**Hand-over after the visit to the flying-site operator**

The customer runs supervised visitor flights low over open grass. He wants an electric flying platform with several rotors that carries one person, who stands and holds a handlebar. His own small workshop will service the craft. He expects to take 60 a year.

What he needs:

- **Rider:** up to 110 kg with clothing. The grip should be 0.9 to 1.1 m above the soles, and the handlebar must take a 300 N forward push at its middle.
- **Flight time:** 20 minutes to empty with a 70 kg rider. With 110 kg aboard, 10 minutes with a fifth of the charge left.
- **Empty mass:** no more than 116 kg, batteries included. That is the limit of the ultralight class he flies in.
- **Width:** it goes through a 3.7 m hangar door fully assembled.
- **Batteries:** one person changes them by hand, so no unit over 12 kg.
- **Charging:** on board, overnight, within 10 hours. His posts have GB/T 20234.2 connectors and give 230 V, 16 A.
- **Bystanders:** rotors shielded at the sides. No opening over 20 mm on any side that faces outward.
- **Faults:** no single fault in a battery or in the flight electronics may bring it down.
- **Weather:** wet grass, dust and light rain. It lives outdoors during the season.

He is aiming at a build cost of about €30,000 each at this volume, and he does not want to pay for tooling that 60 a year can't carry. Workshop staff must be able to reach the electronics without taking the craft apart.

Processes and suppliers are open.

## Design

**What hover asks for**

Mass drives everything. At the class limit with the heaviest rider I lift 226 kg, or 554 N from each of four rotors. I design for 570 N.

Rotor size comes next. At a given thrust, hover power falls as diameter grows. With 54 inch (1372 mm) propellers I expect 37 N m at 2450 rpm, which is 9.5 kW per shaft and about 45 kW from the battery. With 40 inch propellers that becomes 45 × 54/40 = 61 kW, and the ten-minute flight is lost. With 64 inch propellers and the same gaps the craft is 3.78 m wide and misses the door. So 54 inch it is, with the rotors on a 1650 mm square.

I consider eight rotors in stacked pairs, since they could survive a dead motor. Four more propellers and controllers of this size weigh 4 × (0.62 + 0.74) = 5.4 kg before any motor, and I have no such margin. I stay with four, where second windings and controllers add less, and accept that losing a rotor means losing the craft, so propellers, shafts and bearings need a tested life.

**Blades below the rider's feet**

Propellers above the arms would turn beside the rider's shins. Hung below, they turn 242 mm above the ground, about 257 mm under the soles, and the air they draw in cools the speed controllers. The price is blades close to grass and stones, so each craft comes with a mat to start and land on, pegged down and 5 m square, which leaves 0.9 m all round the cages.

Each propeller is bolted straight to an outrunner's bell. A belt reduction would allow a smaller motor but adds a wearing part at every corner. The winding gives 0.222 N m per ampere: 51 N m lasting at 230 A and 66 N m at 300 A. A rider on one foot, 197 mm off centre, adds 1080 × 0.197 / (4 × 0.825) = 64 N to a rotor, so it needs 41 N m. Lasting thrust is about 790 N, 1.4 times the hover share.

Thrust passes from the bell into the lower of two 6205 bearings. A wave spring keeps the upper one loaded and adds its 150 N to the lower. With an equivalent load of 1.6 × 720 = 1152 N against a 14 kN rating, life is about 12,000 hours at hover speed.

**Arms and centre frame**

Each arm is an 80 × 1.5 mm tube. I take 900 N of thrust, 824 mm from the face of the outer root block: 741 N m over a section modulus of 7126 mm³ is 104 MPa. Beyond that block it bends up by about 8 mm at the rotor. A 60 mm tube of the same wall would rise 20 mm and tilt the rotor by 2°. Nothing is welded to the arm, so it can be 7075-T6.

Two milled blocks, 220 mm apart, are bonded to each arm's root. The outer one sees 900 × 1052/220 = 4.3 kN. They are screwed between two 3 mm plates, 120 mm apart, with folded webs carrying shear between them. Floor and deck have separate screws, so the deck lifts off without freeing an arm.

Cost decides the material here. Carbon arms, posts, bars and plates would save roughly 6 kg by my estimate, but they take layup work or dear tube. I choose aluminium tube and laser-cut plate, which need no tooling. For the same reason the covers and sensor hood are printed in nylon powder instead of moulded.

The motor hangs from a 10 mm drive plate under three arm clamps. Two blades at 3000 rpm pass at 100 Hz, and I estimate that the motor rocks at 106 Hz. That is a thin margin, and a heavier motor lowers it, so the plate must be thicker, wider for a second controller, and the frequency measured with both on it. The cages' lower rings reach 18 mm below the blades' lowest edge, which leaves that much for the thicker plate and a longer motor. Rings 30 mm higher would already leave 12 mm of the blades bare. If plate and motor take more than the 18 mm, the rings must follow the blades down, but by less than 13 mm, or the packs no longer pass beneath them.

**Four posts from skid to handlebar**

One central column of 35 × 1.2 mm tube would see 300 × 918/1041 = 265 MPa at the top of its clamp, about the yield of 6061-T6. Two front posts halve that to 132 MPa, even without help from the ties to the rear posts. Four posts run unbroken from the skids to the bars, so landing loads go straight into the frame clamps. The bar axis is 995 mm above the foot mats.

The skid tubes are 30 × 2.5 mm in 7075. They flex only 0.5 mm before the tees stand on the ground, so there is practically no suspension. I estimate 3 kN in each post at 0.5 m/s.

**Guards that lift off**

Each rotor gets an octagonal cage of welded tube, with 101 mm from blade tip to ring. Netting with 13 mm clear between strands closes seven sides. The eighth, toward the centre, has no lower ring tube, so the cage can be lowered over its arm. All four cages are alike, turned by 90°, so one welding jig serves. Bent loops under them, 25 mm off the ground, steady a tipping craft.

**Energy and wiring**

Four packs of 88.8 V and 30 Ah hold 10.7 kWh. Half the voltage would double the hover current from 510 to over 1000 A. A fifth pack would add 10.6 kg. Each pack is a folded and welded aluminium tub that slides in from the side to two stops and is held by two thumb screws.

Each pack feeds a common bus through its own 250 A fuse and a contactor. With one pack gone, the others give 170 A each. Rotor leads run inside the arms and come out at the sides, on the neutral axis. Two 12 V channels each have a converter, a feed from the backup battery, a flight control board and a CAN bus, and either can fly the craft. The boards lie under three sealed hatches. The 1.5 kW charger stands under the rear one, which carries the inlet.

Stators, magnets, bearings, propellers, cells, speed controllers, sensors and connectors are bought.

**Putting it together**

Cages are welded, painted and netted on their own. Each motor is built, screwed to its drive plate and hung under its arm. The electrics go on the floor plate, then the arms, walls and deck. Posts come up from below, each with its lower clamp. The tray is hung, the cages are lowered and linked, and bars and skids go on. Packs go in next, and the propellers last, after rotation and stop tests. For service, the hatches open with four screws each.

**Check against the brief**

- **Payload, 110 kg:** lift met by calculation, at 41 N m needed against 51 lasting. The deck under one foot is to be tested.
- **Grip height:** met, 995 mm.
- **300 N on the bar:** met in the posts, at 132 MPa against a yield of at least 240. The bar sees 300 × 160/4/752 = 16 MPa between them, and five times that at its middle hole would still pass. The bonded and clamped joints are to be tested.
- **20 minutes with 70 kg:** missed narrowly. 45 kW × (194/232)^1.5 = 34.4 kW gives 19 minutes. It must weigh well under 114 kg empty, and the time must be flown with the added netting on: at 114 kg, 45 × (184/232)^1.5 = 31.8 kW gives 20 before the netting takes its share.
- **10 minutes with 110 kg:** to be tested. 10.7 × 0.8/45 gives 11.4 minutes, but the 45 kW is itself an estimate, without the added netting.
- **116 kg empty:** missed as built in aluminium. My budget is 114 kg, but the parts add up to about 119 kg, and the cables add an estimated 5 kg. Even with the large tubes and plates in carbon, over 5 kg more must come off before the craft can fly in its class: 2 kg as it stands, 3 kg for the second controllers below, and whatever their leads, the heavier motors, netting, sprung feet, thicker plates and fire barriers add. Carbon also pulls against the cost aim. Could the customer fly in a heavier class? The 20 minutes would still be missed there.
- **3.7 m door:** met, 3.28 m over the tie heads.
- **12 kg per battery:** met, about 10.6 kg, or 11 kg with its leads and plug. A pack leaves along the ground under the cages' lower rings, with only 13 mm between its handle and the net ties, so changing one on grass is to be tested.
- **Overnight charge:** 10.7/1.5 = 7.1 hours plus the final taper and, after a hot flight, the wait until the packs are under 40 °C; to be tested.
- **20 mm openings:** met on the outward sides, 13 mm across the mesh and 18 mm from corner to corner. The side toward the rider, the top and the underside are open. A slipping foot can reach the blades, so the tops and the gaps between deck and cages need netting that holds it, at some cost in lift. Its cord, its fixings and its sag above the blades are still to be worked out. The side toward the rider must stay open for the packs to slide out, and the gap nets must unhook to reach them.
- **Single faults:** missed. A pack or control channel that goes dead has a stand-in, still to be tested, but each rotor has one speed controller, and losing it brings the craft down. There is no parachute. Each motor needs two windings with a controller, fuse and leads each, either able to give 51 N m alone and tested with the other shorted, since 41 would leave nothing for steering; this adds 4 × 0.74 = 3 kg, the leads and a heavier motor. A burning cell isn't covered either: a pack's vent has only a 3 mm way, so a burst vent and barriers toward the other packs and the rider must be worked out. So must the way the speed controllers reject a channel that sends wrong commands, and how the craft lands when its only thumb stick or console fails.
- **Weather:** seals, drains and membrane vents are there, and the boards outside the avionics box still need varnish on all but their sockets; to be tested.
- **Access to the electronics:** the hatches open over the boards, and the side panels come off beside the sockets and contactors. The hatch openings over the power boards and hubs are 136 mm wide, so that every plug and screw of these boards lies within them; at 96 mm the outer screws would be 16 mm under the deck. Changing a board is to be tested.
- **€30,000:** not costed. Aluminium stock, laser-cut plate and printed covers serve it, but a priced parts list that includes the missing pieces has to show it before release.

Other weak spots: it must touch down no faster than about 0.5 m/s, a drop of only 13 mm, so the skids need sprung feet, sized by drop tests. The cages are guards, not lifting points, and a tilted landing on a loop can bend them. The drop tests must also show that a bent ring stays clear of the blades, or the loops' mounts need stiffening. The cells warm by an estimated 30 K in a full-load flight, so the charger starts only when every pack's monitor reads under 40 °C.

The model that follows doesn't yet have the second windings and their controllers, the netting over tops and gaps, the sprung feet, the thicker drive plates, the packs' burst vents and barriers, the boards' varnish, the landing mat or the savings in mass. These, the open control faults, the priced parts list, the life tests and the flight time hold up its release.

design.py (build123d, millimetres) builds the pieces and their assembly, and ends with product, the parts list, where each made piece names the folder of its shop programs. Its other words: bodies: what moves as one, the first standing still; joins: how the copies of a body hold; joints: a tree, each at 0 in the pose drawn; cables: drawn only; order: each copy with the way it comes from, and how far; show: about six seconds of the product at work; carries: the load of its use; yearly: how many are made in a year; spec: the ratings, loads, sizes and flows of such a product; drives: what moves each axis; tools: tool points with their payload; balances: it walks, flies, swims or balances. Part 1 of 4:

FILE: design.py
"""Stand-on flying platform: four caged pusher rotors round a deck for one rider, who faces -y."""

import math

from build123d import *


# ---------------------------------------------------------------- layout
ROTOR_XY = 825
ROTOR_R = ROTOR_XY * math.sqrt(2)
ARM_Z = 433
PLATE_T = 3
CLAMP_H, CLAMP_GAP = 60, 1                      # from the arm's axis to a clamp's back; the split
FLOOR_TOP, DECK_UNDER = ARM_Z - CLAMP_H, ARM_Z + CLAMP_H
FLOOR_UNDER, DECK_TOP = FLOOR_TOP - PLATE_T, DECK_UNDER + PLATE_T
GLUE = 0.2                                      # play of a bonded socket, on the diameter
LEAD_IN = 0.6
PITCH = {3: 0.5, 4: 0.7, 5: 0.8, 6: 1.0, 8: 1.25}
CLEAR = {3: 3.4, 4: 4.5, 5: 5.5, 6: 6.6, 8: 9.0}
CLINCH_HOLE = {3: 4.2, 4: 5.4, 5: 6.4}

# ---------------------------------------------------------------- cage
CAGE_FLAT, CAGE_LOW, CAGE_TOP = 797, 207, 505   # tube centres; the lower rings reach below the blades
CAGE_R = CAGE_FLAT / math.cos(math.pi / 8)
CAGE_SIDE = 2 * CAGE_FLAT * math.tan(math.pi / 8)
OPEN_SIDE, LOOP_SIDE, LINK_CORNERS = 4, 3, (2, 3, 4, 5)
CAGE_WALL = 1
RING_D, UPRIGHT_D, SPOKE_D = 20, 22, 18
RING_LEN = CAGE_SIDE - 12
UPRIGHT_OVER = 12
UPRIGHT_LEN = CAGE_TOP - CAGE_LOW + 2 * UPRIGHT_OVER
HUB_D, HUB_WALL, HUB_H = 60, 2, 22
SPOKE_FROM, SPOKE_TO = HUB_D / 2 - 2, CAGE_R - UPRIGHT_D / 2
SPOKE_APEX = CAGE_R - RING_D / 2 / math.sin(3 * math.pi / 8)
HUB_PLATE_L, HUB_PLATE_W, HUB_PLATE_D = 252, 60, 130
CAGE_SHEET = 3
CAGE_SEAT = DECK_UNDER + CAGE_SHEET
BRIDGE_L, BRIDGE_W, BRIDGE_LEG = 370, 39, 17
LOOP_D, LOOP_WALL, LOOP_SPAN, LOOP_R, LOOP_Z, LOOP_SHORT = 18, 1.5, 425, 70, 34, 5.5
NET_L, NET_H, NET_T = CAGE_SIDE - UPRIGHT_D, CAGE_TOP - CAGE_LOW - RING_D, 1
NET_CELLS, NET_STRAND, NET_HEM = (32, 14), 1, 2  # 13 mm clear between the strands
NET_STEP = ((NET_L - 2 * NET_HEM) / NET_CELLS[0], (NET_H - 2 * NET_HEM) / NET_CELLS[1])
TIE_W, TIE_T = 4.8, 1.2
TIE_X = [cell * NET_STEP[0] for cell in (-10.5, -3.5, 3.5, 10.5)]
TIE_Z = [(CAGE_LOW + CAGE_TOP) / 2 + cell * NET_STEP[1] for cell in (-2.5, 2.5)]
LINK_D, LINK_WALL, BUSH_LEN = 10, 2, 26         # bushes through the uprights take the link bolts
LINK_LEN, BUSH_HOLE = 2 * (ROTOR_XY - CAGE_FLAT) - BUSH_LEN, LINK_D + 0.1
LINK_Z = (CAGE_LOW + 24, CAGE_TOP - 24)

# ---------------------------------------------------------------- arms and clamps
ARM_D, ARM_WALL, ARM_FROM, ARM_LEN = 80, 1.5, 100, 1192
ARM_IN_D, ARM_IN_R, ARM_OUT_D, ARM_OUT_R = 32, 200, 26, 685  # cable ways in both sides, where lift stretches the arm least
DOWEL_D, DOWEL_HOLE, DOWEL_LEN, DOWEL_IN = 5, 5.1, 12, 5  # one at each end of the arm sets the rotor's axis upright
CLAMP_U = (110, -110, -395)                     # along the arm, from the rotor's axis
CLAMP_T, CLAMP_RING, CLAMP_EAR, CLAMP_EAR_H, CLAMP_FOOT, CLAMP_FILLET = 22, 45, 60, 14, 26, 5.5
CLAMP_SCREW_X, CLAMP_TAP_X, CLAMP_TAP = 52.5, 18, 16
DOWEL_R = (115, ROTOR_R + CLAMP_U[0])
ROOT_R, ROOT_T, ROOT_SCREW_X, ROOT_COLUMN, ROOT_TAP = (DOWEL_R[0], 335), 16, 51, 18, 18
ROOT_BORE = ARM_D + 0.4                         # epoxy takes up what the drawn tube strays
WEB_T, WEB_LEG, WEB_WAY_D, WEB_TAP = 1.5, 19, 50, 12.5  # shear webs beside each arm's root
ROOT_X, ROOT_H = ROOT_SCREW_X + ROOT_COLUMN / 2, CLAMP_H - WEB_T
WEB_AT, WEB_R, WEB_L = ROOT_X + WEB_T, sum(ROOT_R) / 2, ROOT_R[1] - ROOT_R[0] + ROOT_T + 8
WEB_SCREW_X, WEB_SCREW_IN = ROOT_R[1] - WEB_R, WEB_AT - ROOT_SCREW_X
DRIVE_T, DRIVE_W, DRIVE_D, DRIVE_DUCT_D, DRIVE_FILLET = 10, 60, 108, 13, 20  # stiff enough that the motor rocks faster than the blades pass
MOTOR_Z = FLOOR_TOP - DRIVE_T
ESC_U, ESC_L, ESC_W, ESC_H, ESC_FIN, ESC_SCREW = -262, 195, 84, 42, 14, (80, 20)

# ---------------------------------------------------------------- motor, down from its mounting face
BASE_D, BASE_FLANGE, BASE_COLLAR_D, BASE_BORE = 150, 4, 100, 46
BASE_PCD, BASE_TAP, BASE_DUCT_D, BASE_VENT_PCD, BASE_VENT_D = 76, 14, 17, 126, 16
BASE_RELIEF_D, BASE_RELIEF = 15, 36             # blind holes under the screws lighten the hub
BASE_SCREW_ANGLES = [45 + 90 * k for k in range(4)]
BASE_DUCT_ANGLES = [90 * k + side for k in range(4) for side in (-15, 15)]
BASE_VENTS = 16
STACK_TOP, STACK_END = 20, 62
STATOR_BORE, STATOR_D, YOKE_D, SLOTS, TOOTH_W, TOOTH_TIP = 96, 145, 110, 36, 4.4, 9.6
COIL_T, END_TURN, LEAD_DEPTH, LEAD_R = 2.2, 6, 10.5, 67
MAGNET_BORE, MAGNETS = 146, 42
ROTOR_BORE, ROTOR_D, ROTOR_TOP, ROTOR_END = 153, 158, 19, 71
BELL_T, BELL_RIM_BORE, BELL_NOSE_D, BELL_BOSS_D, BELL_END = 5, 147, 32, 70, 107
BELL_VENTS, BELL_VENT_R, BELL_VENT_W, BELL_VENT_ARC = 6, 55, 26, 20
BEARING_BORE, BEARING_D, BEARING_W, BEARING_LAND = 25, 52, 15, 33.6   # 6205-2RS, C4 play
BEARING_SEAT = BEARING_D - 0.025                # N7; set with retaining compound, which holds the ring to 175 C when the warm base outgrows it
BOND = 0.06                                     # play for retaining compound, on the diameter
SEAT_TIGHT, SEAT_SLIDING = BEARING_BORE + 0.01, BEARING_BORE - 0.01  # k5 under the thrust bearing, g5 under the preloaded one
SPRING_T = 1
SPACER_D, SPACER_BORE = 30, BEARING_BORE + 0.1
SPACER_LEN = STACK_END - SPRING_T - 2 * BEARING_W - 0.6  # short of the upper ring by more than both bearings' end play, so that the spring loads them
SHAFT_SEAT_D, SHAFT_PRESS, SHAFT_COLLAR_D, SHAFT_COLLAR, SHAFT_BORE, SHAFT_BORE_DEPTH = 26, 0.06, 32, 5, 14, 90
SPIGOT_D, SPIGOT_LEN, SHAFT_TAP = 20, 18, 16
CAP_D, CAP_T = 34, 5
PROP_PCD, PROP_SCREWS, PROP_TAP, PROP_HUB_D, PROP_HUB_H, PROP_PLATE_T = 50, 6, 15, 72, 28, 5
PROP_D, PROP_PITCH = 1372, 610                  # 54 x 24 inch
BLADE = [(24, 46, 22), (70, 58, 20), (130, 90, 15), (210, 112, 12), (310, 112, 10), (430, 94, 8), (550, 70, 5.5), (640, 48, 3.5), (PROP_D / 2, 22, 2)]  # radius, chord, thickness
PROP_ANGLES = (-20, 10, -15, 50)

# ---------------------------------------------------------------- posts, bars and skids
POST_X, POST_Y, POST_D, POST_WALL, POST_LEN = 80, 310, 35, 1.2, 1438
POST_BORE, POST_HOLE = POST_D + 0.3, POST_D + 1.5  # in the clamps, before they are pinched; in deck and floor
BAR_D, BAR_WALL, BAR_LEN, SKID_LEN, SKID_WALL = 30, 1.2, 528, 872, 2.5
END_CAP_D, END_CAP_L, END_CAP_FLOOR = 37, 24, 4
TEE_D, TEE_HEAD, TEE_SEAT, TEE_LEN, TEE_PIN, TEE_WAY = 42, 18, 19, 70, 50, 24
TEE_SEAM_Z, TEE_SEAM_W, TEE_SEAM_DEPTH = -23, 1.5, 0.5
PIN_D, PIN_LEN = 4, 40
SKID_Z = END_CAP_D / 2
BAR_Z = SKID_Z + 2 * TEE_SEAT + POST_LEN
POST_WAY_Z, POST_WAY_D, BAR_WAY_X, BAR_WAY_D = 440, 10, 75, 10
CONTROL_X, CONSOLE, SADDLE_X = 124, (92, 50, 30), 38
SADDLE_W, SADDLE_WALL, SADDLE_EAR, SADDLE_SCREW, PEG_LEN = 16, 3.5, 6, 22, 2.5
PEG_X = (CONTROL_X, SADDLE_X, 0, -SADDLE_X)
COLLAR_D, LUG_W, LUG_Y, PINCH_Y, PINCH_SEAT, PINCH_BORE, SLIT = 41, 22, 32, 25.5, 7, 9.5, 2
POST_CLAMP_H, FLANGE_W, FLANGE_T, FLANGE_SCREW, FLANGE_HOLE, POST_PINCH_Z, POST_FILLET = 80, 62, 6, 24, 6, (30, 64), 8.5
POST_STOP_Z, POST_GROOVE = FLOOR_UNDER - POST_CLAMP_H, PIN_D + 0.2  # a cross pin under the lower clamp sets the post's height and turn
KNEE_Z, KNEE_H, KNEE_SOCKET_D, KNEE_NECK, KNEE_REACH, KNEE_SEAT, KNEE_FILLET = 878, 36, 31, 28, 72, 30, 5.5
TIE_TUBE_D, TIE_TUBE_WALL = 25, 1
TIE_TUBE_LEN = 2 * (POST_Y - KNEE_SEAT)

# ---------------------------------------------------------------- centre frame
DECK_X, DECK_Y, DECK_CORNER = 290, 345, 140
MAT_X, MAT_W, MAT_L, MAT_T = 197, 130, 330, 3
HATCH, HATCH_OPENING, HATCH_Y, HATCH_SCREW = (146, 166), (116, 136), 202, (66, 76)  # over the boards, with all their plugs and screws in reach
HATCH_R, SEAL_T = 14, 1
HATCH_Z = DECK_TOP + 0.85 * SEAL_T              # the screws squeeze the seal
PANEL_L, PANEL_FLANGE_L, PANEL_T, PANEL_LEG, PANEL_SCREW_IN, PANEL_SCREW_Y = 400, 350, 1, 22, 13, (-140, 0, 140)
BULKHEAD_Y, BULKHEAD_L, BULKHEAD_T, BULKHEAD_LEG, BULKHEAD_END_X = 274, 372, 1.5, 22, 165
BULKHEAD_WAY_X, BULKHEAD_WAY_D, BULKHEAD_NOTCH_D = (-POST_X, 0, POST_X), 44, POST_D + 3
BULKHEAD_SCREW_X = [side * x for side in (1, -1) for x in (POST_X - FLANGE_SCREW, POST_X + FLANGE_SCREW, BULKHEAD_END_X)]
BULKHEAD_SCREW_IN = POST_Y - FLANGE_SCREW - BULKHEAD_Y
DRAIN_D = 6
COVER_T, COVER_X, COVER_BOSS_D, COVER_BOSS_H, COVER_PILOT = 3, 185, 11, 13, 2.8
COVER_SCREWS = [(-170, -313), (0, -DECK_Y + 8), (170, -313)]
LAMP_X, LAMP_Y, POD_D, POD_L, POD_BORE, POD_DEPTH = 142, 352, 50, 26, 41, 14
LENS_D, LENS_RIM, LENS_RISE, LAMP_BOARD_D, LAMP_SCREW_X = 44, 3, 5, 40, 15.5
HOOD, HOOD_Y, HOOD_T, HOOD_FOOT, HOOD_SCREW = (96, 52, 110), -304, 2.5, 11, (40, 10, (0, -8))  # lifts the sensors over the cages
HOOD_FACE, HOOD_TOP, HOOD_WAY, HOOD_WAY_D = HOOD_Y - HOOD[1] / 2, DECK_TOP + HOOD[2], (0, -302), 17
RADAR, RADAR_Z, RADAR_SCREW_X = (88, 48, 18), 550, 38
CAMERA, CAMERA_Z, CAMERA_EYE_X, CAMERA_SCREW_X = (88, 22, 18), 588, 32, 16
INLET_D, INLET_DEPTH, INLET_FLANGE, INLET_SCREW = 60, 46, 76, 30  # GB/T 20234.2
REAR_VENT, REAR_VENT_X = (6, 76), range(54, 139, 12)           # air for the charger
TRAY_L, TRAY_W, TRAY_T, TRAY_TOP = 450, 480, 2, 181
TRAY_EAR_W, TRAY_EAR_HOLE, TRAY_TAB_W = 60, 40, 20  # the ears pass the packs' side loads to the posts
RAIL_W, RAIL_T, RAIL_NOSE, RAIL_Y = 15, 3, 20, (-220, 0, 220)
STANDOFF_D, STANDOFF_TAP, STANDOFF_X = 10, 15, (-120, 0, 120)
STANDOFF_LEN = FLOOR_UNDER - TRAY_TOP - RAIL_T
STANDOFF_AT = [(x, y) for x in STANDOFF_X for y in RAIL_Y if (x, y) != (0, 0)]

# ---------------------------------------------------------------- packs and electrics
PACK_L, PACK_W, PACK_H, PACK_T, PACK_X, PACK_Y = 218, 204, 165, 1, 120, RAIL_Y[2] / 2
PACK_LID_LEG, PACK_LID_GAP, LATCH_Y, LATCH_DOWN = 20, 0.3, 88, 14
TONGUE_W, NOTCH_Y, LOCK_X, LOCK_Y = 130, 45, PACK_L / 2 + 12, 80
STOP_NECK_D, STOP_NECK_H, STOP_HEAD_D, STOP_HEAD_H = 10, PACK_T + 0.4, 18, 6
STRAP_SPAN, STRAP_W, STRAP_T, STRAP_RISE, STRAP_Z, STUD_HOLE = 130, 20, 2, 12, 100, 4
PACK_LEAD_Y, PACK_LEAD_Z, PACK_PORT, PACK_VENT_Y = 22, 38, (68, 22), 70
PAD_T, HEAT_PAD_T, CELLS, CELL_T, CELL_L, CELL_H, CELL_X = 8, 1, 24, 7.9, 176, 157, -13
CELL_Z, LATCH_Z = PACK_T + 0.85 * HEAT_PAD_T, PACK_H - LATCH_DOWN
TUB_H = PACK_H - PACK_T - 0.75 * PAD_T          # the rim squeezes the cover's foam by a quarter
PAD_SIZE, PAD_CORNER, HEAT_PAD_SIZE, PAD_R = (PACK_L, PACK_W), 1, (CELL_L + 4, PACK_W - 12), 5
SHIM_SIZE, SHIM_T, SHIM_Z = (160, 100), 10, 108
SOCKET_X, SOCKET_Y, SOCKET_BODY, SOCKET_H, SOCKET_SCREW, POLE = 252, 37, (22, 46), 12, 29, 13
PLUG_H = 44
CONTACTOR_X, CONTACTOR_D, CONTACTOR_H, CONTACTOR_SCREW = 195, 54, 58, 33
STUD_D, STUD_H, SOCKET_STUD_H, STUD_TAP = 16, 12, 2, 13
BUS_Y, BUS_W, BUS_T, BUS_BOW, FUSE_W, FUSE_H = SOCKET_Y + POLE, 18, 2, 22, 22, 12
PLUS_Z, MINUS_Z = FLOOR_TOP + CONTACTOR_H + STUD_H, FLOOR_TOP + SOCKET_H + SOCKET_STUD_H
CONVERTER, CONVERTER_AT, CONVERTER_SCREW = (40, 70, 20), (91, -237), 26
BACKUP, BACKUP_Y, BACKUP_SCREW = (76, 32, 18), -314, 30
CHARGER, CHARGER_Y, CHARGER_FOOT, CHARGER_SCREW = (190, 72, 46), 234, 4, (80, 22)
RANGER, RANGER_AT, RANGER_SCREW = (44, 18, 20), (140, -262), 16
RADIO, RADIO_Y, RADIO_SCREW, WHIP_LEN = (50, 30, 12), 104, 18, 270
SMA_D, SMA_PITCH = 6.35, 0.706                  # SMA, 1/4-36 UNS
GNSS_D, GNSS_H, GNSS_Y, GNSS_SCREW = 50, 14, 303, 16
KEY_D, KEY_LEN = 19, 34
EARTH_AT, LUG_T, LUG_REACH, LUG_H = (118, 240), 1, 9, 10
WAY_D, UNIT_TAP = 8, 7
BOARD_T, BOARD_LIFT = 1.6, 10
HUB_BOARD, HUB_BOARD_Y, HUB_BOARD_SCREW = (126, 34), 168, (30, 12.5)
HUB_ROW, HUB_FEED, HUB_FEED_ROOM = [10 * k - 55 for k in range(12)], 5, 2  # the ports on both sides make room for the wider feed socket
HUB_PORTS = [x + HUB_FEED_ROOM * ((k > HUB_FEED) - (k < HUB_FEED)) for k, x in enumerate(HUB_ROW)]
POWER_BOARD, POWER_BOARD_AT, POWER_BOARD_SCREW = (66, 84), (35, -229), (28.5, 22)
POWER_PORTS = {"supply": (-14, -27), "link": (14, -27), "backup": (-23, -8), "key": (-10, -8), "lamp": (3, -8), "console": (19, -8),
               "right coils": (-22, 33), "bus": (-9, 33), "flight": (7, 33), "left coils": (22, 33)}
FLIGHT_BOARD, FLIGHT_X, FLIGHT_SCREW, FLIGHT_PORT_Y, FLIGHT_LIFT = (46, 72), 24.5, (18.5, 31), -30, 8
BOX, BOX_WALL, BOX_FLOOR, BOX_SCREW, BOX_R, BOX_FILLET, BOX_TAP = (126, 86, 26), 3, 2.5, (56, 36), 7, 4.5, 8
GASKET_T, STOP_D, STOP_H = 3, 7, 2              # the lid seats on four stops and squeezes the foam by a third
LID_T, LID_PORT_D, VENT_D, DAMPER_D, DAMPER_H = 2, 9, 6, 15, 15
BOX_Z = FLOOR_TOP + DAMPER_H
LID_Z = BOX_Z + BOX[2]

UP = (Align.CENTER, Align.CENTER, Align.MIN)
DOWN = (Align.CENTER, Align.CENTER, Align.MAX)
QUADRANTS = [(1, 1), (-1, 1), (-1, -1), (1, -1)]
STATIONS = ["rear left", "rear right", "front right", "front left"]


# ---------------------------------------------------------------- patterns
def polar(radius, angle):
    return radius * math.cos(math.radians(angle)), radius * math.sin(math.radians(angle))


def corners(x, y, about=(0, 0)):
    return [(about[0] + sx * x, about[1] + sy * y) for sx, sy in QUADRANTS]


def pair(x=0, y=0, about=(0, 0)):
    return [(about[0] + s * x, about[1] + s * y) for s in (1, -1)]


def on_arm(radius, aside, angle=45):
    """A place beside an arm's axis, seen from above."""
    along, side = polar(radius, angle), polar(aside, angle + 90)
    return along[0] + side[0], along[1] + side[1]


def turned(points):
    """The points of one half, and the same turned half round to the other."""
    return [(s * x, s * y) for s in (1, -1) for x, y in points]


POSTS = corners(POST_X, POST_Y)
ROOT_SCREWS = [on_arm(r, v, 45 + 90 * k) for k in range(4) for r in ROOT_R for v in (-ROOT_SCREW_X, ROOT_SCREW_X)]
FLANGE_SCREWS = [p for post in POSTS for p in corners(FLANGE_SCREW, FLANGE_SCREW, post)]
FLANGE_NUTS = [(x, y) for x, y in FLANGE_SCREWS if abs(y) > POST_Y]  # the inner screws have their nuts in the bulkheads
BULKHEAD_SCREWS = turned([(x, BULKHEAD_Y + BULKHEAD_SCREW_IN) for x in BULKHEAD_SCREW_X])
BULKHEAD_ENDS = corners(BULKHEAD_END_X, BULKHEAD_Y + BULKHEAD_SCREW_IN)
PANEL_SCREWS = turned([(DECK_X - PANEL_SCREW_IN, y) for y in PANEL_SCREW_Y])
HATCHES = [Pos(0, 0), *(Pos(0, side * HATCH_Y) * Rot(0, 0, 90) for side in (-1, 1))]
HATCH_SCREWS = [*pair(HATCH_SCREW[0]), *pair(y=HATCH_SCREW[1])]
SOCKETS, CONTACTORS = corners(SOCKET_X, SOCKET_Y), corners(CONTACTOR_X, SOCKET_Y)
CONVERTERS = [(s * CONVERTER_AT[0], CONVERTER_AT[1]) for s in (-1, 1)]
POWER_BOARDS = [(s * POWER_BOARD_AT[0], POWER_BOARD_AT[1]) for s in (-1, 1)]
FLOOR_UNIT_SCREWS = [*(p for at in SOCKETS for p in pair(y=SOCKET_SCREW, about=at)), *(p for at in CONTACTORS for p in pair(CONTACTOR_SCREW, about=at)),
                     *(p for at in CONVERTERS for p in pair(y=CONVERTER_SCREW, about=at)), *pair(BACKUP_SCREW, about=(0, BACKUP_Y)),
                     *corners(*CHARGER_SCREW, (0, CHARGER_Y)), *corners(*BOX_SCREW)]
RANGER_SCREWS = pair(RANGER_SCREW, about=RANGER_AT)
BOARD_SCREWS = [*turned(corners(*HUB_BOARD_SCREW, (0, -HUB_BOARD_Y))), *(p for at in POWER_BOARDS for p in corners(*POWER_BOARD_SCREW, at))]
FLIGHT_SCREWS = turned(corners(*FLIGHT_SCREW, (-FLIGHT_X, 0)))
FLIGHT_PORTS = turned([(-FLIGHT_X, FLIGHT_PORT_Y)])
GNSS_SCREWS = pair(GNSS_SCREW, about=(0, GNSS_Y))
HOOD_SCREWS = [(x, HOOD_Y + y) for x, y in corners(*HOOD_SCREW)]
INLET_SCREWS = corners(INLET_SCREW, INLET_SCREW)
RADIO_SCREWS = turned(pair(RADIO_SCREW, about=(0, RADIO_Y)))
CLAMP_TAPS = [(u, v) for u in CLAMP_U for v in (-CLAMP_TAP_X, CLAMP_TAP_X)]
BASE_SCREWS = [polar(BASE_PCD / 2, a) for a in BASE_SCREW_ANGLES]
BASE_DUCTS = [polar(BASE_PCD / 2, a) for a in BASE_DUCT_ANGLES]
BASE_VENT_AT = [polar(BASE_VENT_PCD / 2, (k + 0.5) * 360 / BASE_VENTS) for k in range(BASE_VENTS)]
PROP_BOLTS = [polar(PROP_PCD / 2, (k + 0.5) * 360 / PROP_SCREWS) for k in range(PROP_SCREWS)]
PACK_LOCKS = [p for at in corners(PACK_X + LOCK_X, PACK_Y) for p in pair(y=LOCK_Y, about=at)]
PACK_STOPS = [p for at in pair(y=PACK_Y) for p in pair(y=NOTCH_Y, about=at)]
DRAINS = [(0, 0), *corners(240, 110), *pair(y=BULKHEAD_Y - 6)]


# ---------------------------------------------------------------- features
def holes(points, d):
    """Round holes in the sketch that is being drawn."""
    with Locations(*points):
        Circle(d / 2, mode=Mode.SUBTRACT)


def bore(d, depth):
    Cylinder(d / 2, depth, align=DOWN, mode=Mode.SUBTRACT)


def tap_drill(size):
    return round(size - PITCH[size] + 0.01, 1)


def drill_depth(size, depth):
    return depth + 3 * PITCH[size]


def tapped(size, depth):
    """A blind metric thread, drilled three pitches deeper."""
    bore(size, depth)
    bore(tap_drill(size), drill_depth(size, depth))


def eased_bore(d, z0, z1):
    """A bore along z with a lead-in at both ends."""
    r = d / 2
    add(revolved([(0, z0), (r + LEAD_IN, z0), (r, z0 + LEAD_IN), (r, z1 - LEAD_IN), (r + LEAD_IN, z1), (0, z1)]), mode=Mode.SUBTRACT)


def tube(d, wall, length, plane=Plane.XY):
    with BuildPart() as part:
        with BuildSketch(plane):
            Circle(d / 2)
            Circle(d / 2 - wall, mode=Mode.SUBTRACT)
        extrude(amount=length)
    return part.part


def channel(width, leg, t):
    """Section of a sheet bent to a U, with an inside radius of one thickness."""
    with BuildSketch() as section:
        with Locations((0, leg)):
            RectangleRounded(width, 2 * leg, 2 * t)
            RectangleRounded(width - 2 * t, 2 * (leg - t), t, mode=Mode.SUBTRACT)
            Rectangle(2 * width, 2 * leg, align=(Align.CENTER, Align.MIN), mode=Mode.SUBTRACT)
    return section.sketch


def flat(sketch, t):
    with BuildPart() as part:
        extrude(sketch, t)
    return part.part


def revolved(profile):
    """A body of revolution about z, from (radius, z) corners."""
    with BuildPart() as part:
        with BuildSketch(Plane.XZ):
            with BuildLine():
                Polyline(*profile, close=True)
            make_face()
        revolve(axis=Axis.Z)
    return part.part


def sheet_grommet(way, hole, t, lip):
    """In a sheet that lies on z = 0."""
    r, rim = hole / 2, hole / 2 + lip
    return revolved([(way / 2, -1.5), (rim, -1.5), (rim, 0), (r, 0), (r, t), (rim, t), (rim, t + 1.5), (way / 2, t + 1.5)])


# ---------------------------------------------------------------- cage: TIG-welded tube
def make_ring_tube():
    with BuildPart() as part:
        add(tube(RING_D, CAGE_WALL, RING_LEN, Plane.YZ.offset(-RING_LEN / 2)))
        with Locations(*pair(CAGE_SIDE / 2)):
            Hole(UPRIGHT_D / 2)
    return part.part


def make_upright():
    return tube(UPRIGHT_D, CAGE_WALL, UPRIGHT_LEN)


def make_link_upright():
    with BuildPart() as part:
        add(make_upright())
        with Locations(*[Plane.YZ.shift_origin((0, 0, z - CAGE_LOW + UPRIGHT_OVER)) for z in LINK_Z]):
            Hole(BUSH_HOLE / 2)
    return part.part


def make_spoke():
    """Notched for the hub ring, and pointed to lie in the corner between two ring tubes."""
    with BuildPart() as part:
        add(tube(SPOKE_D, CAGE_WALL, SPOKE_TO - SPOKE_FROM, Plane.YZ.offset(SPOKE_FROM)))
        Hole(HUB_D / 2)
        with Locations(*[Pos(SPOKE_APEX, 0) * Rot(0, 0, side * 22.5) for side in (1, -1)]):
            Box(SPOKE_D, 2 * SPOKE_D, 2 * SPOKE_D, align=(Align.MIN, Align.CENTER, Align.CENTER), mode=Mode.SUBTRACT)
    return part.part


def make_hub_ring():
    return tube(HUB_D, HUB_WALL, HUB_H)


def make_hub_plate():
    with BuildSketch() as plan:
        RectangleRounded(HUB_PLATE_L, HUB_PLATE_W, 8)
        Circle(HUB_PLATE_D / 2)
        holes([(0, 0)], HUB_D - 14)
        holes(CLAMP_TAPS[:4], CLEAR[6])
    return flat(plan.sketch, CAGE_SHEET)


def make_bridge():
    """Ties the two inboard spokes to the inboard arm clamp."""
    with BuildPart() as part:
        extrude(Plane.YZ * channel(BRIDGE_W, BRIDGE_LEG, CAGE_SHEET), BRIDGE_L / 2, both=True)
        with Locations(*pair(CLAMP_TAP_X)):
            Hole(CLEAR[6] / 2)
    return part.part


def make_loop_skid():
    """Hangs from the lower ring, whose axis is x."""
    half, drop = LOOP_SPAN / 2, CAGE_LOW - LOOP_Z
    with BuildPart() as part:
        with BuildLine(Plane.XZ) as path:
            FilletPolyline((-half, -LOOP_SHORT), (-half, -drop), (half, -drop), (half, -LOOP_SHORT), radius=LOOP_R)
        with BuildSketch(Plane((-half, 0, -LOOP_SHORT))):
            Circle(LOOP_D / 2)
            Circle(LOOP_D / 2 - LOOP_WALL, mode=Mode.SUBTRACT)
        sweep(path=path.line)
        with Locations(Plane.YZ):
            Hole(RING_D / 2)
    return part.part


def make_net():
    """Knotless diamond netting with a hem all round."""
    (nx, ny), (dx, dy), gap = NET_CELLS, NET_STEP, NET_STRAND / math.sqrt(2)
    openings = []
    for i in range(-nx, nx + 1):
        for j in range(-ny + (i + 1) % 2, ny + 1, 2):
            tips = [(a, b) for a, b in ((1, 0), (0, 1), (-1, 0), (0, -1)) if abs(i + a) <= nx and abs(j + b) <= ny]
            openings.append(Wire.make_polygon([(i * dx / 2 + a * (dx / 2 - gap), j * dy / 2 + b * (dy / 2 - gap)) for a, b in tips]))
    with BuildPart() as part:
        extrude(Face(Wire.make_rect(NET_L, NET_H), openings), NET_T, dir=(0, 0, 1), clean=False)
    return part.part


def cable_tie(d, nets):
    """Round a tube on z, and through the hem of each net that leaves it at one of the angles `nets` from +y."""
    r, hem = d / 2, d / 2 + NET_HEM
    touch = math.degrees(math.atan2(hem, NET_T / 2) - math.acos(r / math.hypot(hem, NET_T / 2)))
    x, y = polar(r, touch)
    with BuildSketch() as inside:
        Circle(r)
        for angle in nets:
            Polygon((0, 0), (x, y), (NET_T / 2, hem), (-NET_T / 2, hem), (-x, y), align=None, rotation=angle)
    with BuildPart() as part:
        with BuildSketch():
            add(inside.sketch)
            offset(amount=TIE_T, kind=Kind.INTERSECTION)
            with Locations((0, -r - 2.5)):
                Rectangle(7, 5)
            add(inside.sketch, mode=Mode.SUBTRACT)
        extrude(amount=TIE_W / 2, both=True)
    return part.part


def make_net_tie():
    return cable_tie(RING_D, [0])


def make_corner_tie():
    return cable_tie(UPRIGHT_D, [-67.5, 67.5])


def make_cage_link():
    return tube(LINK_D, LINK_WALL, LINK_LEN)


def make_link_bush():
    return tube(LINK_D, LINK_WALL, BUSH_LEN)


# ---------------------------------------------------------------- arms
def make_arm():
    """Along x, measured from the middle of the craft."""
    with BuildPart() as part:
        add(tube(ARM_D, ARM_WALL, ARM_LEN, Plane.YZ.offset(ARM_FROM)))
        for radius, d in ((ARM_IN_R, ARM_IN_D), (ARM_OUT_R, ARM_OUT_D)):
            with Locations(Plane.XZ.shift_origin((radius, 0, 0))):
                Hole(d / 2)
        with Locations(*[(radius, 0, 0) for radius in DOWEL_R]):
            bore(DOWEL_HOLE, ARM_D)
    return part.part


def edge_grommet(d, wall, hole, lip):
    """As it sits in the wall, on the +z side of a tube along x."""
    with BuildPart() as part:
        add(tube(d + 2 * lip, wall + 2 * lip, d, Plane.YZ.offset(-d / 2)))
        add(tube(hole + 4 * lip, 10 * lip / 3, d), mode=Mode.INTERSECT)
        with BuildPart(mode=Mode.SUBTRACT):
            add(tube(d, wall, d, Plane.YZ.offset(-d / 2)))
            Hole(hole / 2)
    return part.part


def make_arm_grommet():
    return edge_grommet(ARM_D, ARM_WALL, ARM_IN_D, 1.5)


def make_exit_grommet():
    return edge_grommet(ARM_D, ARM_WALL, ARM_OUT_D, 1.5)


def tube_plug(d, wall, head, depth):
    """Soft, and a little over the tube's bore."""
    r = 1.02 * (d / 2 - wall)
    return revolved([(0, head), (d / 2 - head / 2, head), (d / 2, head / 2), (d / 2, 0), (r, 0), (r, 1 - depth), (r - 1, -depth), (r - 2, -depth), (r - 2, 0), (0, 0)])


def make_arm_plug():
    return tube_plug(ARM_D, ARM_WALL, 3, 11)


def make_upright_plug():
    return tube_plug(UPRIGHT_D, CAGE_WALL, 1.5, 9)


def inside_corners(sketch, test):
    return [v for v in sketch.vertices() if test(abs(v.X), v.Y)]


def arm_clamp_outline():
    with BuildSketch() as plan:
        Circle(CLAMP_RING)
        Rectangle(2 * CLAMP_EAR, 2 * CLAMP_EAR_H)
        RectangleRounded(2 * CLAMP_FOOT, 2 * CLAMP_H, 2)
        Circle(ARM_D / 2, mode=Mode.SUBTRACT)
        split(bisect_by=Plane.XZ.offset(-CLAMP_GAP / 2), keep=Keep.BOTTOM)
        fillet(inside_corners(plan, lambda x, y: abs(math.hypot(x, y) - CLAMP_RING) < 0.01), CLAMP_FILLET)
        fillet(inside_corners(plan, lambda x, y: x > CLAMP_EAR - 0.01 and y > CLAMP_GAP), 1)
    return plan.sketch


def make_arm_clamp():
    """Half a clamp: one ear is drilled and the other tapped, so two like halves make a pair."""
    ear = Plane.ZX.offset(CLAMP_EAR_H)
    with BuildPart() as part:
        extrude(arm_clamp_outline(), CLAMP_T / 2, both=True)
        with Locations(ear.shift_origin((CLAMP_SCREW_X, CLAMP_EAR_H, 0))):
            bore(CLEAR[6], CLAMP_EAR_H)
        with Locations(ear.shift_origin((-CLAMP_SCREW_X, CLAMP_EAR_H, 0))):
            bore(6, CLAMP_EAR_H)
        with Locations(Plane.ZX.offset(CLAMP_H)):
            bore(DOWEL_D, CLAMP_H)
            with Locations(*pair(y=CLAMP_TAP_X)):
                tapped(6, CLAMP_TAP)
    return part.part


def root_block_outline():
    inner = ROOT_X - ROOT_COLUMN
    with BuildSketch() as plan:
        Circle(CLAMP_RING)
        with Locations(*pair(ROOT_SCREW_X)):
            RectangleRounded(ROOT_COLUMN, 2 * ROOT_H, 2)
        fillet(inside_corners(plan, lambda x, y: abs(x - inner) < 0.01 and abs(y) < CLAMP_H / 2), CLAMP_FILLET)
    return plan.sketch


def make_root_block():
    """Bonded on the arm. Floor, deck and both webs have screws of their own, so the deck lifts off without freeing the arm."""
    with BuildPart() as part:
        extrude(root_block_outline(), ROOT_T / 2, both=True)
        eased_bore(ROOT_BORE, -ROOT_T / 2, ROOT_T / 2)
        for side in (1, -1):
            with Locations(*[Plane((x, side * ROOT_H, 0), z_dir=(0, side, 0)) for x in (ROOT_SCREW_X, -ROOT_SCREW_X)]):
                tapped(8, ROOT_TAP)
            with Locations(Plane((side * ROOT_X, 0, 0), z_dir=(side, 0, 0))):
                tapped(6, WEB_TAP)
        with Locations(Plane.ZX):
            bore(DOWEL_D, ROOT_H)
    return part.part


def make_root_web():
    """Carries the arm's shear from the outer root block to the inner; its flanges lie between the blocks and the plates."""
    with BuildPart() as part:
        extrude(Plane.YZ * channel(2 * CLAMP_H, WEB_LEG, WEB_T), WEB_L / 2, both=True)
        with Locations((ARM_IN_R - WEB_R, 0)):
            Hole(WEB_WAY_D / 2)
        with Locations(*pair(WEB_SCREW_X)):
            Hole(CLEAR[6] / 2)
        with Locations(*[Plane.XZ.shift_origin((side * WEB_SCREW_X, 0, WEB_SCREW_IN)) for side in (1, -1)]):
            Hole(CLEAR[8] / 2)
    return part.part


def drive_plate_outline():
    first, last = CLAMP_U[0] + CLAMP_T / 2, CLAMP_U[2] - CLAMP_T / 2
    with BuildSketch() as plan:
        with Locations(((first + last) / 2, 0)):
            RectangleRounded(first - last, DRIVE_W, 6)
        Circle(DRIVE_D / 2)
        fillet(inside_corners(plan, lambda x, y: x < DRIVE_D / 2 and abs(abs(y) - DRIVE_W / 2) < 0.01), DRIVE_FILLET)
        holes([(0, 0)], CAP_D + 8)
        holes(BASE_DUCTS, DRIVE_DUCT_D)
        with Locations((ESC_U, 0)):
            SlotOverall(2 * ESC_SCREW[0] - 20, DRIVE_W - 22, mode=Mode.SUBTRACT)
    return plan.sketch


def make_drive_plate():
    """Carries motor and speed controller under the three arm clamps."""
    with BuildSketch() as plan:
        add(drive_plate_outline())
        holes([*CLAMP_TAPS, *BASE_SCREWS], CLEAR[6])
        holes(corners(*ESC_SCREW, (ESC_U, 0)), CLEAR[4])
    return flat(plan.sketch, DRIVE_T)


def make_speed_controller():
    with BuildPart() as part:
        with BuildSketch():
            RectangleRounded(ESC_L, ESC_W, 6)
        extrude(amount=-ESC_H)
        with Locations((0, 0, -ESC_H)):
            with GridLocations(0, 8, 1, 10):
                Box(ESC_L - 16, 2, ESC_FIN, align=DOWN)
        with Locations(*corners(*ESC_SCREW)):
            bore(4, UNIT_TAP + 1)
    return part.part


# ---------------------------------------------------------------- motor
def base_profile():
    seat, bore_r, hub, upper, lower = BEARING_SEAT / 2, BASE_BORE / 2, (STATOR_BORE - BOND) / 2, SPRING_T + BEARING_W, STACK_END - BEARING_W
    outside = [(hub - 1, -STACK_END), (hub, 1 - STACK_END), (hub, -STACK_TOP), (BASE_COLLAR_D / 2, -STACK_TOP), (BASE_COLLAR_D / 2, -BASE_FLANGE),
               (BASE_D / 2 - 0.5, -BASE_FLANGE), (BASE_D / 2, 0.5 - BASE_FLANGE), (BASE_D / 2, -0.5), (BASE_D / 2 - 0.5, 0)]
    inside = [(seat + 0.5, 0), (seat, -0.5), (seat, -upper), (bore_r, -upper), (bore_r, -lower), (seat, -lower), (seat, 0.5 - STACK_END), (seat + 0.5, -STACK_END)]
    return outside, inside


def make_motor_base():
    outside, inside = base_profile()
    with BuildPart() as part:
        add(revolved(outside + inside))
        with Locations(*BASE_SCREWS):
            tapped(6, BASE_TAP)
        with Locations(*BASE_DUCTS):
            bore(BASE_DUCT_D, STACK_END)
        with Locations(*BASE_VENT_AT):
            bore(BASE_VENT_D, BASE_FLANGE)
        with Locations(*[Pos(x, y, -STACK_END) * Rot(180, 0, 0) for x, y in BASE_SCREWS]):
            bore(BASE_RELIEF_D, BASE_RELIEF)
    return part.part


def make_stator_core():
    with BuildPart() as part:
        with BuildSketch(Plane.XY.offset(-STACK_END)):
            with PolarLocations(STATOR_D / 2, SLOTS):
                Rectangle((STATOR_D - STATOR_BORE) / 2, TOOTH_W, align=(Align.MAX, Align.CENTER))
                Rectangle(2.5, TOOTH_TIP, align=(Align.MAX, Align.CENTER))
            Circle(YOKE_D / 2)
            Circle(STATOR_D / 2 - 0.01, mode=Mode.INTERSECT)
            Circle(STATOR_BORE / 2, mode=Mode.SUBTRACT)
        extrude(amount=STACK_END - STACK_TOP)
    return part.part


def make_stator_winding():
    """A coil on each tooth, and the ring that joins them in three phases."""
    stack, inner, outer = STACK_END - STACK_TOP, YOKE_D / 2 + 1, STATOR_D / 2 - 2.5
    with BuildPart() as coil:
        with BuildSketch(Plane.YZ.offset(inner)):
            with Locations((0, -STACK_TOP - stack / 2)):
                RectangleRounded(TOOTH_W + 2 * COIL_T, stack + 2 * END_TURN, 3)
                Rectangle(TOOTH_W, stack, mode=Mode.SUBTRACT)
        extrude(amount=outer - inner)
    with BuildPart() as part:
        add(tube(2 * LEAD_R, 9, 8, Plane.XY.offset(END_TURN - STACK_TOP - 1)))
        with PolarLocations(0, SLOTS):
            add(coil.part)
    return part.part


def make_magnet_set():
    """Single magnets in a thin carrier, drawn as one ring"""
    with BuildPart() as part:
        with BuildSketch(Plane.XY.offset(-STACK_END)):
            Circle(ROTOR_BORE / 2 - 0.05)
            Circle(MAGNET_BORE / 2, mode=Mode.SUBTRACT)
            with PolarLocations(MAGNET_BORE / 2, MAGNETS):
                Rectangle(5.5, 1.8, mode=Mode.SUBTRACT)
        extrude(amount=STACK_END - STACK_TOP)
    return part.part


def make_rotor_ring():
    inner, outer = ROTOR_BORE / 2, ROTOR_D / 2
    return revolved([(inner, -ROTOR_TOP), (outer - 0.5, -ROTOR_TOP), (outer, -ROTOR_TOP - 0.5), (outer, -ROTOR_END), (inner, -ROTOR_END)])


def bell_profile():
    rim, disc, seat, recess = (ROTOR_BORE - BOND) / 2, ROTOR_END + BELL_T, SHAFT_SEAT_D / 2, SHAFT_COLLAR_D / 2 + 0.5
    motor_side = [(seat, -STACK_END), (BELL_NOSE_D / 2, -STACK_END), (BELL_NOSE_D / 2, -ROTOR_END), (BELL_RIM_BORE / 2, -ROTOR_END), (BELL_RIM_BORE / 2, -STACK_END),
                  (rim - 0.5, -STACK_END), (rim, -STACK_END - 1), (rim, -ROTOR_END), (ROTOR_D / 2, -ROTOR_END)]
    prop_side = [(ROTOR_D / 2, 1.5 - disc), (ROTOR_D / 2 - 1.5, -disc), (BELL_BOSS_D / 2 + 4, -disc), (BELL_BOSS_D / 2, -disc - 4), (BELL_BOSS_D / 2, 0.5 - BELL_END), (BELL_BOSS_D / 2 - 0.5, -BELL_END)]
    inside = [(recess, -BELL_END), (recess, SHAFT_COLLAR + 0.5 - BELL_END), (seat + 0.8, SHAFT_COLLAR + 0.5 - BELL_END), (seat, SHAFT_COLLAR + 1.3 - BELL_END)]
    return motor_side, prop_side, inside


def bell_vents():
    with BuildLine() as middle:
        CenterArc((0, 0), BELL_VENT_R, -BELL_VENT_ARC / 2, BELL_VENT_ARC)
    with BuildSketch() as plan:
        with PolarLocations(0, BELL_VENTS):
            SlotArc(middle.wire(), BELL_VENT_W)
    return plan.sketch


def make_bell():
    with BuildPart() as part:
        add(revolved([p for side in bell_profile() for p in side]))
        extrude(bell_vents(), BELL_END, dir=(0, 0, -1), mode=Mode.SUBTRACT)
        with Locations(*[Pos(x, y, -BELL_END) * Rot(180, 0, 0) for x, y in PROP_BOLTS]):
            tapped(6, PROP_TAP)
    return part.part


def shaft_profile():
    r, tight, seat, collar, spigot = SEAT_SLIDING / 2, SEAT_TIGHT / 2, (SHAFT_SEAT_D + SHAFT_PRESS) / 2, SHAFT_COLLAR_D / 2, SPIGOT_D / 2 - 0.02
    under, end = SHAFT_COLLAR + 0.5 - BELL_END, -BELL_END - SPIGOT_LEN
    upper = [(r - 0.8, 0), (r, -0.8), (r, BEARING_W + 3 - STACK_END), (tight, BEARING_W + 1 - STACK_END), (tight, -STACK_END - 1), (seat, -STACK_END - 3), (seat, under), (collar, under)]
    lower = [(collar, under - SHAFT_COLLAR), (spigot, under - SHAFT_COLLAR), (spigot, end + 1), (spigot - 1, end)]
    return upper, lower


def make_shaft():
    upper, lower = shaft_profile()
    end = lower[-1][1]
    with BuildPart() as part:
        add(revolved([(0, 0), *upper, *lower, (0, end)]))
        tapped(8, SHAFT_TAP)
        with Locations(Pos(0, 0, end) * Rot(180, 0, 0)):
            bore(SHAFT_BORE, SHAFT_BORE_DEPTH)
    return part.part


def make_bearing_cap():
    return revolved([(CLEAR[8] / 2, 0), (CAP_D / 2, 0), (CAP_D / 2, CAP_T - 1), (CAP_D / 2 - 1, CAP_T), (CLEAR[8] / 2, CAP_T)])


def make_bearing_spacer():
    """Backs the lower inner ring while the shaft is pressed in, so that no force passes through the balls. The press's sleeve stands on it, guided in the empty upper seat."""
    return tube(SPACER_D, (SPACER_D - SPACER_BORE) / 2, SPACER_LEN)


def make_bearing_inner():
    return tube(BEARING_LAND, (BEARING_LAND - BEARING_BORE) / 2, BEARING_W)


def make_bearing_outer():
    inner, race, outer = BEARING_LAND / 2 + 0.05, BEARING_D / 2 - 4, BEARING_D / 2
    return revolved([(inner, 0.3), (race, 0.3), (race, 0), (outer - 0.6, 0), (outer, 0.6), (outer, BEARING_W - 0.6), (outer - 0.6, BEARING_W), (race, BEARING_W), (race, BEARING_W - 0.3), (inner, BEARING_W - 0.3)])


def make_wave_spring():
    """As fitted; the waves are left out"""
    return tube(BEARING_LAND - 0.6, 3.8, SPRING_T)


def blade_section(radius, chord, thick):
    """A cambered aerofoil across x, nose toward +y, set to the pitch; it eases to flat at the hub."""
    angle = math.degrees(math.atan(PROP_PITCH / (2 * math.pi * radius))) * min(1, (radius / 160) ** 1.6)
    height = lambda s, side: chord * 0.12 * s * (1 - s) + side * thick * 1.3 * math.sqrt(s) * (1 - s) + side * 0.4 * s
    stations = (1, 0.75, 0.5, 0.3, 0.14, 0.04)
    points = [(s, 1) for s in stations] + [(0, 0)] + [(s, -1) for s in stations[::-1]]
    points = [Vector(radius, chord * (0.45 - s), height(s, side)).rotate(Axis.X, angle) for s, side in points]
    return Face(Wire([Edge.make_spline(points, parameters=list(range(len(points)))), Edge.make_line(points[-1], points[0])]))


def make_propeller_ccw():
    """Lifts when it turns anticlockwise, seen from above."""
    with BuildPart() as blade:
        loft([blade_section(*row) for row in BLADE])
    with BuildPart() as part:
        Cylinder(PROP_HUB_D / 2, PROP_HUB_H)
        with PolarLocations(0, 2):
            add(blade.part)
        Hole(SPIGOT_D / 2)
        with Locations(*PROP_BOLTS):
            Hole(CLEAR[6] / 2)
    return part.part


def make_propeller_cw():
    with BuildPart() as part:
        add(mirror(make_propeller_ccw(), Plane.XZ, mode=Mode.PRIVATE))
    return part.part


def make_propeller_plate():
    with BuildSketch() as plan:
        Circle(BELL_BOSS_D / 2)
        holes([(0, 0)], SPIGOT_D)
        holes(PROP_BOLTS, CLEAR[6])
    return flat(plan.sketch, PROP_PLATE_T)


# ---------------------------------------------------------------- posts, bars and fittings
POST_FOOT = SKID_Z + TEE_SEAT
POST_PINS = (TEE_PIN - TEE_SEAT, POST_LEN - TEE_PIN + TEE_SEAT)


def make_post():
    with BuildPart() as part:
        add(tube(POST_D, POST_WALL, POST_LEN))
        with Locations(*[Plane.XZ.shift_origin((0, 0, z)) for z in POST_PINS]):
            Hole(PIN_D / 2 + 0.1)
        with Locations(Plane.XZ.shift_origin((0, 0, POST_WAY_Z - POST_FOOT))):
            bore(POST_WAY_D, POST_D)
        with Locations(Plane.YZ.shift_origin((0, 0, POST_STOP_Z - POST_FOOT))):
            Hole(PIN_D / 2)
    return part.part

def make_post_grommet():
    return edge_grommet(POST_D, POST_WALL, POST_WAY_D, 0.9)


def make_bar_grommet():
    return edge_grommet(BAR_D, BAR_WALL, BAR_WAY_D, 0.9)


def make_back_bar():
    return tube(BAR_D, BAR_WALL, BAR_LEN, Plane.YZ.offset(-BAR_LEN / 2))


def make_handlebar():
    with BuildPart() as part:
        add(make_back_bar())
        with Locations(*pair(BAR_WAY_X), *[Plane((x, BAR_D, 0), z_dir=(0, 1, 0)) for x in PEG_X]):
            bore(BAR_WAY_D, BAR_D)
    return part.part


def make_skid_tube():
    return tube(BAR_D, SKID_WALL, SKID_LEN, Plane.YZ.offset(-SKID_LEN / 2))


def make_tie_tube():
    return tube(TIE_TUBE_D, TIE_TUBE_WALL, TIE_TUBE_LEN, Plane.ZX.offset(-TIE_TUBE_LEN / 2))


def make_end_cap():
    r, end, grip = END_CAP_D / 2, END_CAP_FLOOR, 0.97 * BAR_D / 2
    return revolved([(0, end), (r - 2, end), (r, end - 2), (r, end - END_CAP_L + 4), (r - 2, end - END_CAP_L), (grip, end - END_CAP_L), (grip, 0), (0, 0)])


def tee_profile():
    r, socket = TEE_D / 2, (POST_D + GLUE) / 2
    outside = [(r - 2, TEE_HEAD), (r, TEE_HEAD - 2), (r, 1 - TEE_LEN), (r - 1, -TEE_LEN)]
    inside = [(socket + 0.7, -TEE_LEN), (socket, 0.7 - TEE_LEN), (socket, -TEE_SEAT), (TEE_WAY / 2, -TEE_SEAT)]
    return outside, inside


def make_tee():
    """The bar passes along x; the post is bonded and pinned in the socket below."""
    outside, inside = tee_profile()
    with BuildPart() as part:
        add(revolved([(0, TEE_HEAD), *outside, *inside, (TEE_WAY / 2, -TEE_SEAT / 2), (0, -TEE_SEAT / 2)]))
        add(tube(TEE_D, TEE_SEAM_DEPTH, TEE_SEAM_W, Plane.XY.offset(TEE_SEAM_Z)), mode=Mode.SUBTRACT)
        with Locations(Plane.YZ):
            Hole((BAR_D + GLUE) / 2)
        with Locations(Plane.XZ.shift_origin((0, 0, -TEE_PIN))):
            Hole(PIN_D / 2)
    return part.part


def collar_outline(fillet_r, socket=0):
    """A collar round the post with a pinch lug toward -y, and room for a socket toward +y."""
    with BuildSketch() as plan:
        Circle(COLLAR_D / 2)
        RectangleRounded(LUG_W, LUG_Y, 2, align=(Align.CENTER, Align.MAX))
        if socket:
            Rectangle(KNEE_SOCKET_D, socket, align=(Align.CENTER, Align.MIN))
        fillet(inside_corners(plan, lambda x, y: x > 1 and abs(y) > 1 and abs(math.hypot(x, y) - COLLAR_D / 2) < 0.01), fillet_r)
    return plan.sketch


def pinch(heights, z0, z1):
    """Bore, slit and M5 pinch screws of a collar."""
    eased_bore(POST_BORE, z0, z1)
    Box(SLIT, 2 * LUG_Y, 4 * POST_CLAMP_H, align=(Align.CENTER, Align.MAX, Align.CENTER), mode=Mode.SUBTRACT)
    for z in heights:
        across = Plane.YZ.shift_origin((0, -PINCH_Y, z))
        with Locations(across.offset(LUG_W)):
            bore(PINCH_BORE, LUG_W - PINCH_SEAT)
            bore(CLEAR[5], LUG_W)
            bore(5, 2 * LUG_W)


def flange_outline():
    with BuildSketch() as plan:
        with Locations((0, FLANGE_W / 2)):
            RectangleRounded(FLANGE_W, FLANGE_W / 2 + LUG_Y, 7, align=(Align.CENTER, Align.MAX))
    return plan.sketch


def make_post_clamp():
    with BuildPart() as part:
        extrude(flange_outline(), FLANGE_T)
        extrude(collar_outline(POST_FILLET), POST_CLAMP_H)
        pinch(POST_PINCH_Z, 0, POST_CLAMP_H)
        with Locations(*corners(FLANGE_SCREW, FLANGE_SCREW)):
            Hole(FLANGE_HOLE / 2)
        with Locations((0, 0, POST_CLAMP_H)):
            Box(FLANGE_W, POST_GROOVE, PIN_D / 2, align=DOWN, mode=Mode.SUBTRACT)
    return part.part


def make_knee_clamp():
    with BuildPart() as part:
        extrude(collar_outline(KNEE_FILLET, KNEE_NECK), KNEE_H / 2, both=True)
        with Locations(Plane.ZX.offset(KNEE_REACH)):
            Cylinder(KNEE_SOCKET_D / 2 - 0.25, KNEE_REACH - KNEE_NECK, align=DOWN)
            bore(TIE_TUBE_D + GLUE, KNEE_REACH - KNEE_SEAT)
        pinch([0], -KNEE_H / 2, KNEE_H / 2)
    return part.part


def saddle(hole):
    """Half a clamp round the bar on x, on its +y side."""
    with BuildPart() as part:
        with BuildSketch(Plane.YZ):
            Circle(BAR_D / 2 + SADDLE_WALL)
            RectangleRounded(2 * SADDLE_EAR, 2 * SADDLE_SCREW + 9, 2)
            Circle(BAR_D / 2, mode=Mode.SUBTRACT)
            split(bisect_by=Plane.YZ.offset(CLAMP_GAP / 2))
        extrude(amount=SADDLE_W / 2, both=True)
        with Locations(*[Plane((0, 0, side * SADDLE_SCREW), z_dir=(0, 1, 0)) for side in (1, -1)]):
            Hole(hole / 2)
    return part.part


def pegs(places):
    """Hollow pegs that stand in the bar's holes: they keep a control from turning, and its lead off the edge."""
    with Locations(*[Plane((x, BAR_D / 2 - PEG_LEN, 0), z_dir=(0, 1, 0)) for x in places]):
        Cylinder(BAR_WAY_D / 2 - 0.1, 2 * PEG_LEN, align=UP)
        Cylinder(BAR_WAY_D / 2 - 1.5, 2 * PEG_LEN, align=UP, mode=Mode.SUBTRACT)


def make_control_cap():
    return saddle(CLEAR[4])


def make_thumb_control():
    """A stick for climb and yaw toward the rider, and nothing else within the thumb's reach.."""
    with BuildPart() as part:
        with BuildSketch(Plane.YZ):
            with Locations((SADDLE_EAR + 2, 0)):
                RectangleRounded(24, BAR_D, 5, align=(Align.MIN, Align.CENTER))
            Circle(BAR_D / 2, mode=Mode.SUBTRACT)
        extrude(amount=12, both=True)
        with Locations(Plane.ZX.offset(SADDLE_EAR + 26)):
            Cylinder(4, 12, align=UP)
        add(saddle(4))
        pegs([0])
    return part.part


def make_console():
    """Behind the bar, between the posts: a display, a buzzer, and the stop button under a sprung flap.."""
    length, depth, high = CONSOLE
    with BuildPart() as part:
        with BuildSketch(Plane.YZ):
            with Locations((SADDLE_EAR + 2, 0)):
                RectangleRounded(depth, high, 5, align=(Align.MIN, Align.CENTER))
            Circle(BAR_D / 2, mode=Mode.SUBTRACT)
        extrude(amount=length / 2, both=True)
        with Locations((0, SADDLE_EAR + 2 + depth / 2, high / 2)):
            with Locations((16, 0)):
                Box(50, 32, 1, align=DOWN, mode=Mode.SUBTRACT)
            with Locations((-28, 0)):
                Box(24, 32, 8, align=UP)
        with Locations(*pair(SADDLE_X)):
            add(saddle(4))
        pegs(PEG_X[1:])
    return part.part


# ---------------------------------------------------------------- centre frame
def frame_plan():
    """What deck and floor have in common."""
    with BuildSketch() as plan:
        Rectangle(2 * DECK_X, 2 * DECK_Y)
        chamfer(plan.vertices(), DECK_CORNER)
        fillet(plan.vertices(), 10)
        holes(POSTS, POST_HOLE)
        holes(ROOT_SCREWS, CLEAR[8])
        holes(FLANGE_NUTS, CLINCH_HOLE[5])
        holes(BULKHEAD_SCREWS, FLANGE_HOLE)
        holes(PANEL_SCREWS, CLEAR[4])
        holes(turned(COVER_SCREWS), CLEAR[4])
    return plan.sketch


def make_deck_plate():
    with BuildSketch() as plan:
        add(frame_plan())
        holes([*GNSS_SCREWS, *RADIO_SCREWS, *HOOD_SCREWS], CLEAR[4])
        holes([(0, GNSS_Y), *pair(y=RADIO_Y)], WAY_D)
        holes([HOOD_WAY], HOOD_WAY_D)
        with Locations(*HATCHES):
            RectangleRounded(*HATCH_OPENING, 6, mode=Mode.SUBTRACT)
            holes(HATCH_SCREWS, CLINCH_HOLE[4])
    return flat(plan.sketch, PLATE_T)


def hatch_plan():
    with BuildSketch() as plan:
        RectangleRounded(*HATCH, HATCH_R)
        holes(HATCH_SCREWS, CLEAR[4])
    return plan.sketch


def make_hatch():
    return flat(hatch_plan(), PLATE_T)


def make_inlet_hatch():
    """The rear hatch: its charge inlet faces the sky, clear of the cages."""
    with BuildSketch() as plan:
        add(hatch_plan())
        holes([(0, 0)], INLET_D + 1)
        holes(INLET_SCREWS, CLINCH_HOLE[4])
    return flat(plan.sketch, PLATE_T)


def make_hatch_seal():
    with BuildSketch() as plan:
        add(hatch_plan())
        RectangleRounded(*HATCH_OPENING, 6, mode=Mode.SUBTRACT)
    return flat(plan.sketch, SEAL_T)


def make_deck_grommet():
    return sheet_grommet(HOOD_WAY_D - 3, HOOD_WAY_D, PLATE_T, 1.5)


def make_floor_plate():
    with BuildSketch() as plan:
        add(frame_plan())
        holes([*STANDOFF_AT, EARTH_AT], CLEAR[5])
        holes([*FLOOR_UNIT_SCREWS, *RANGER_SCREWS], CLEAR[4])
        holes(BOARD_SCREWS, CLINCH_HOLE[3])
        holes([RANGER_AT], WAY_D)
        holes(DRAINS, DRAIN_D)
        holes([*corners(130, 130), *corners(190, 190)], 74)  # under the arms, outside the bays of the electrics
        with Locations(*SOCKETS):
            RectangleRounded(SOCKET_BODY[0] + 0.6, SOCKET_BODY[1] + 0.6, 4, mode=Mode.SUBTRACT)
    return flat(plan.sketch, PLATE_T)


def make_foot_mat():
    with BuildSketch() as plan:
        RectangleRounded(MAT_W, MAT_L, 30)
        with GridLocations(0, 40, 1, 7):
            SlotOverall(MAT_W - 40, 10, mode=Mode.SUBTRACT)
    return flat(plan.sketch, MAT_T)
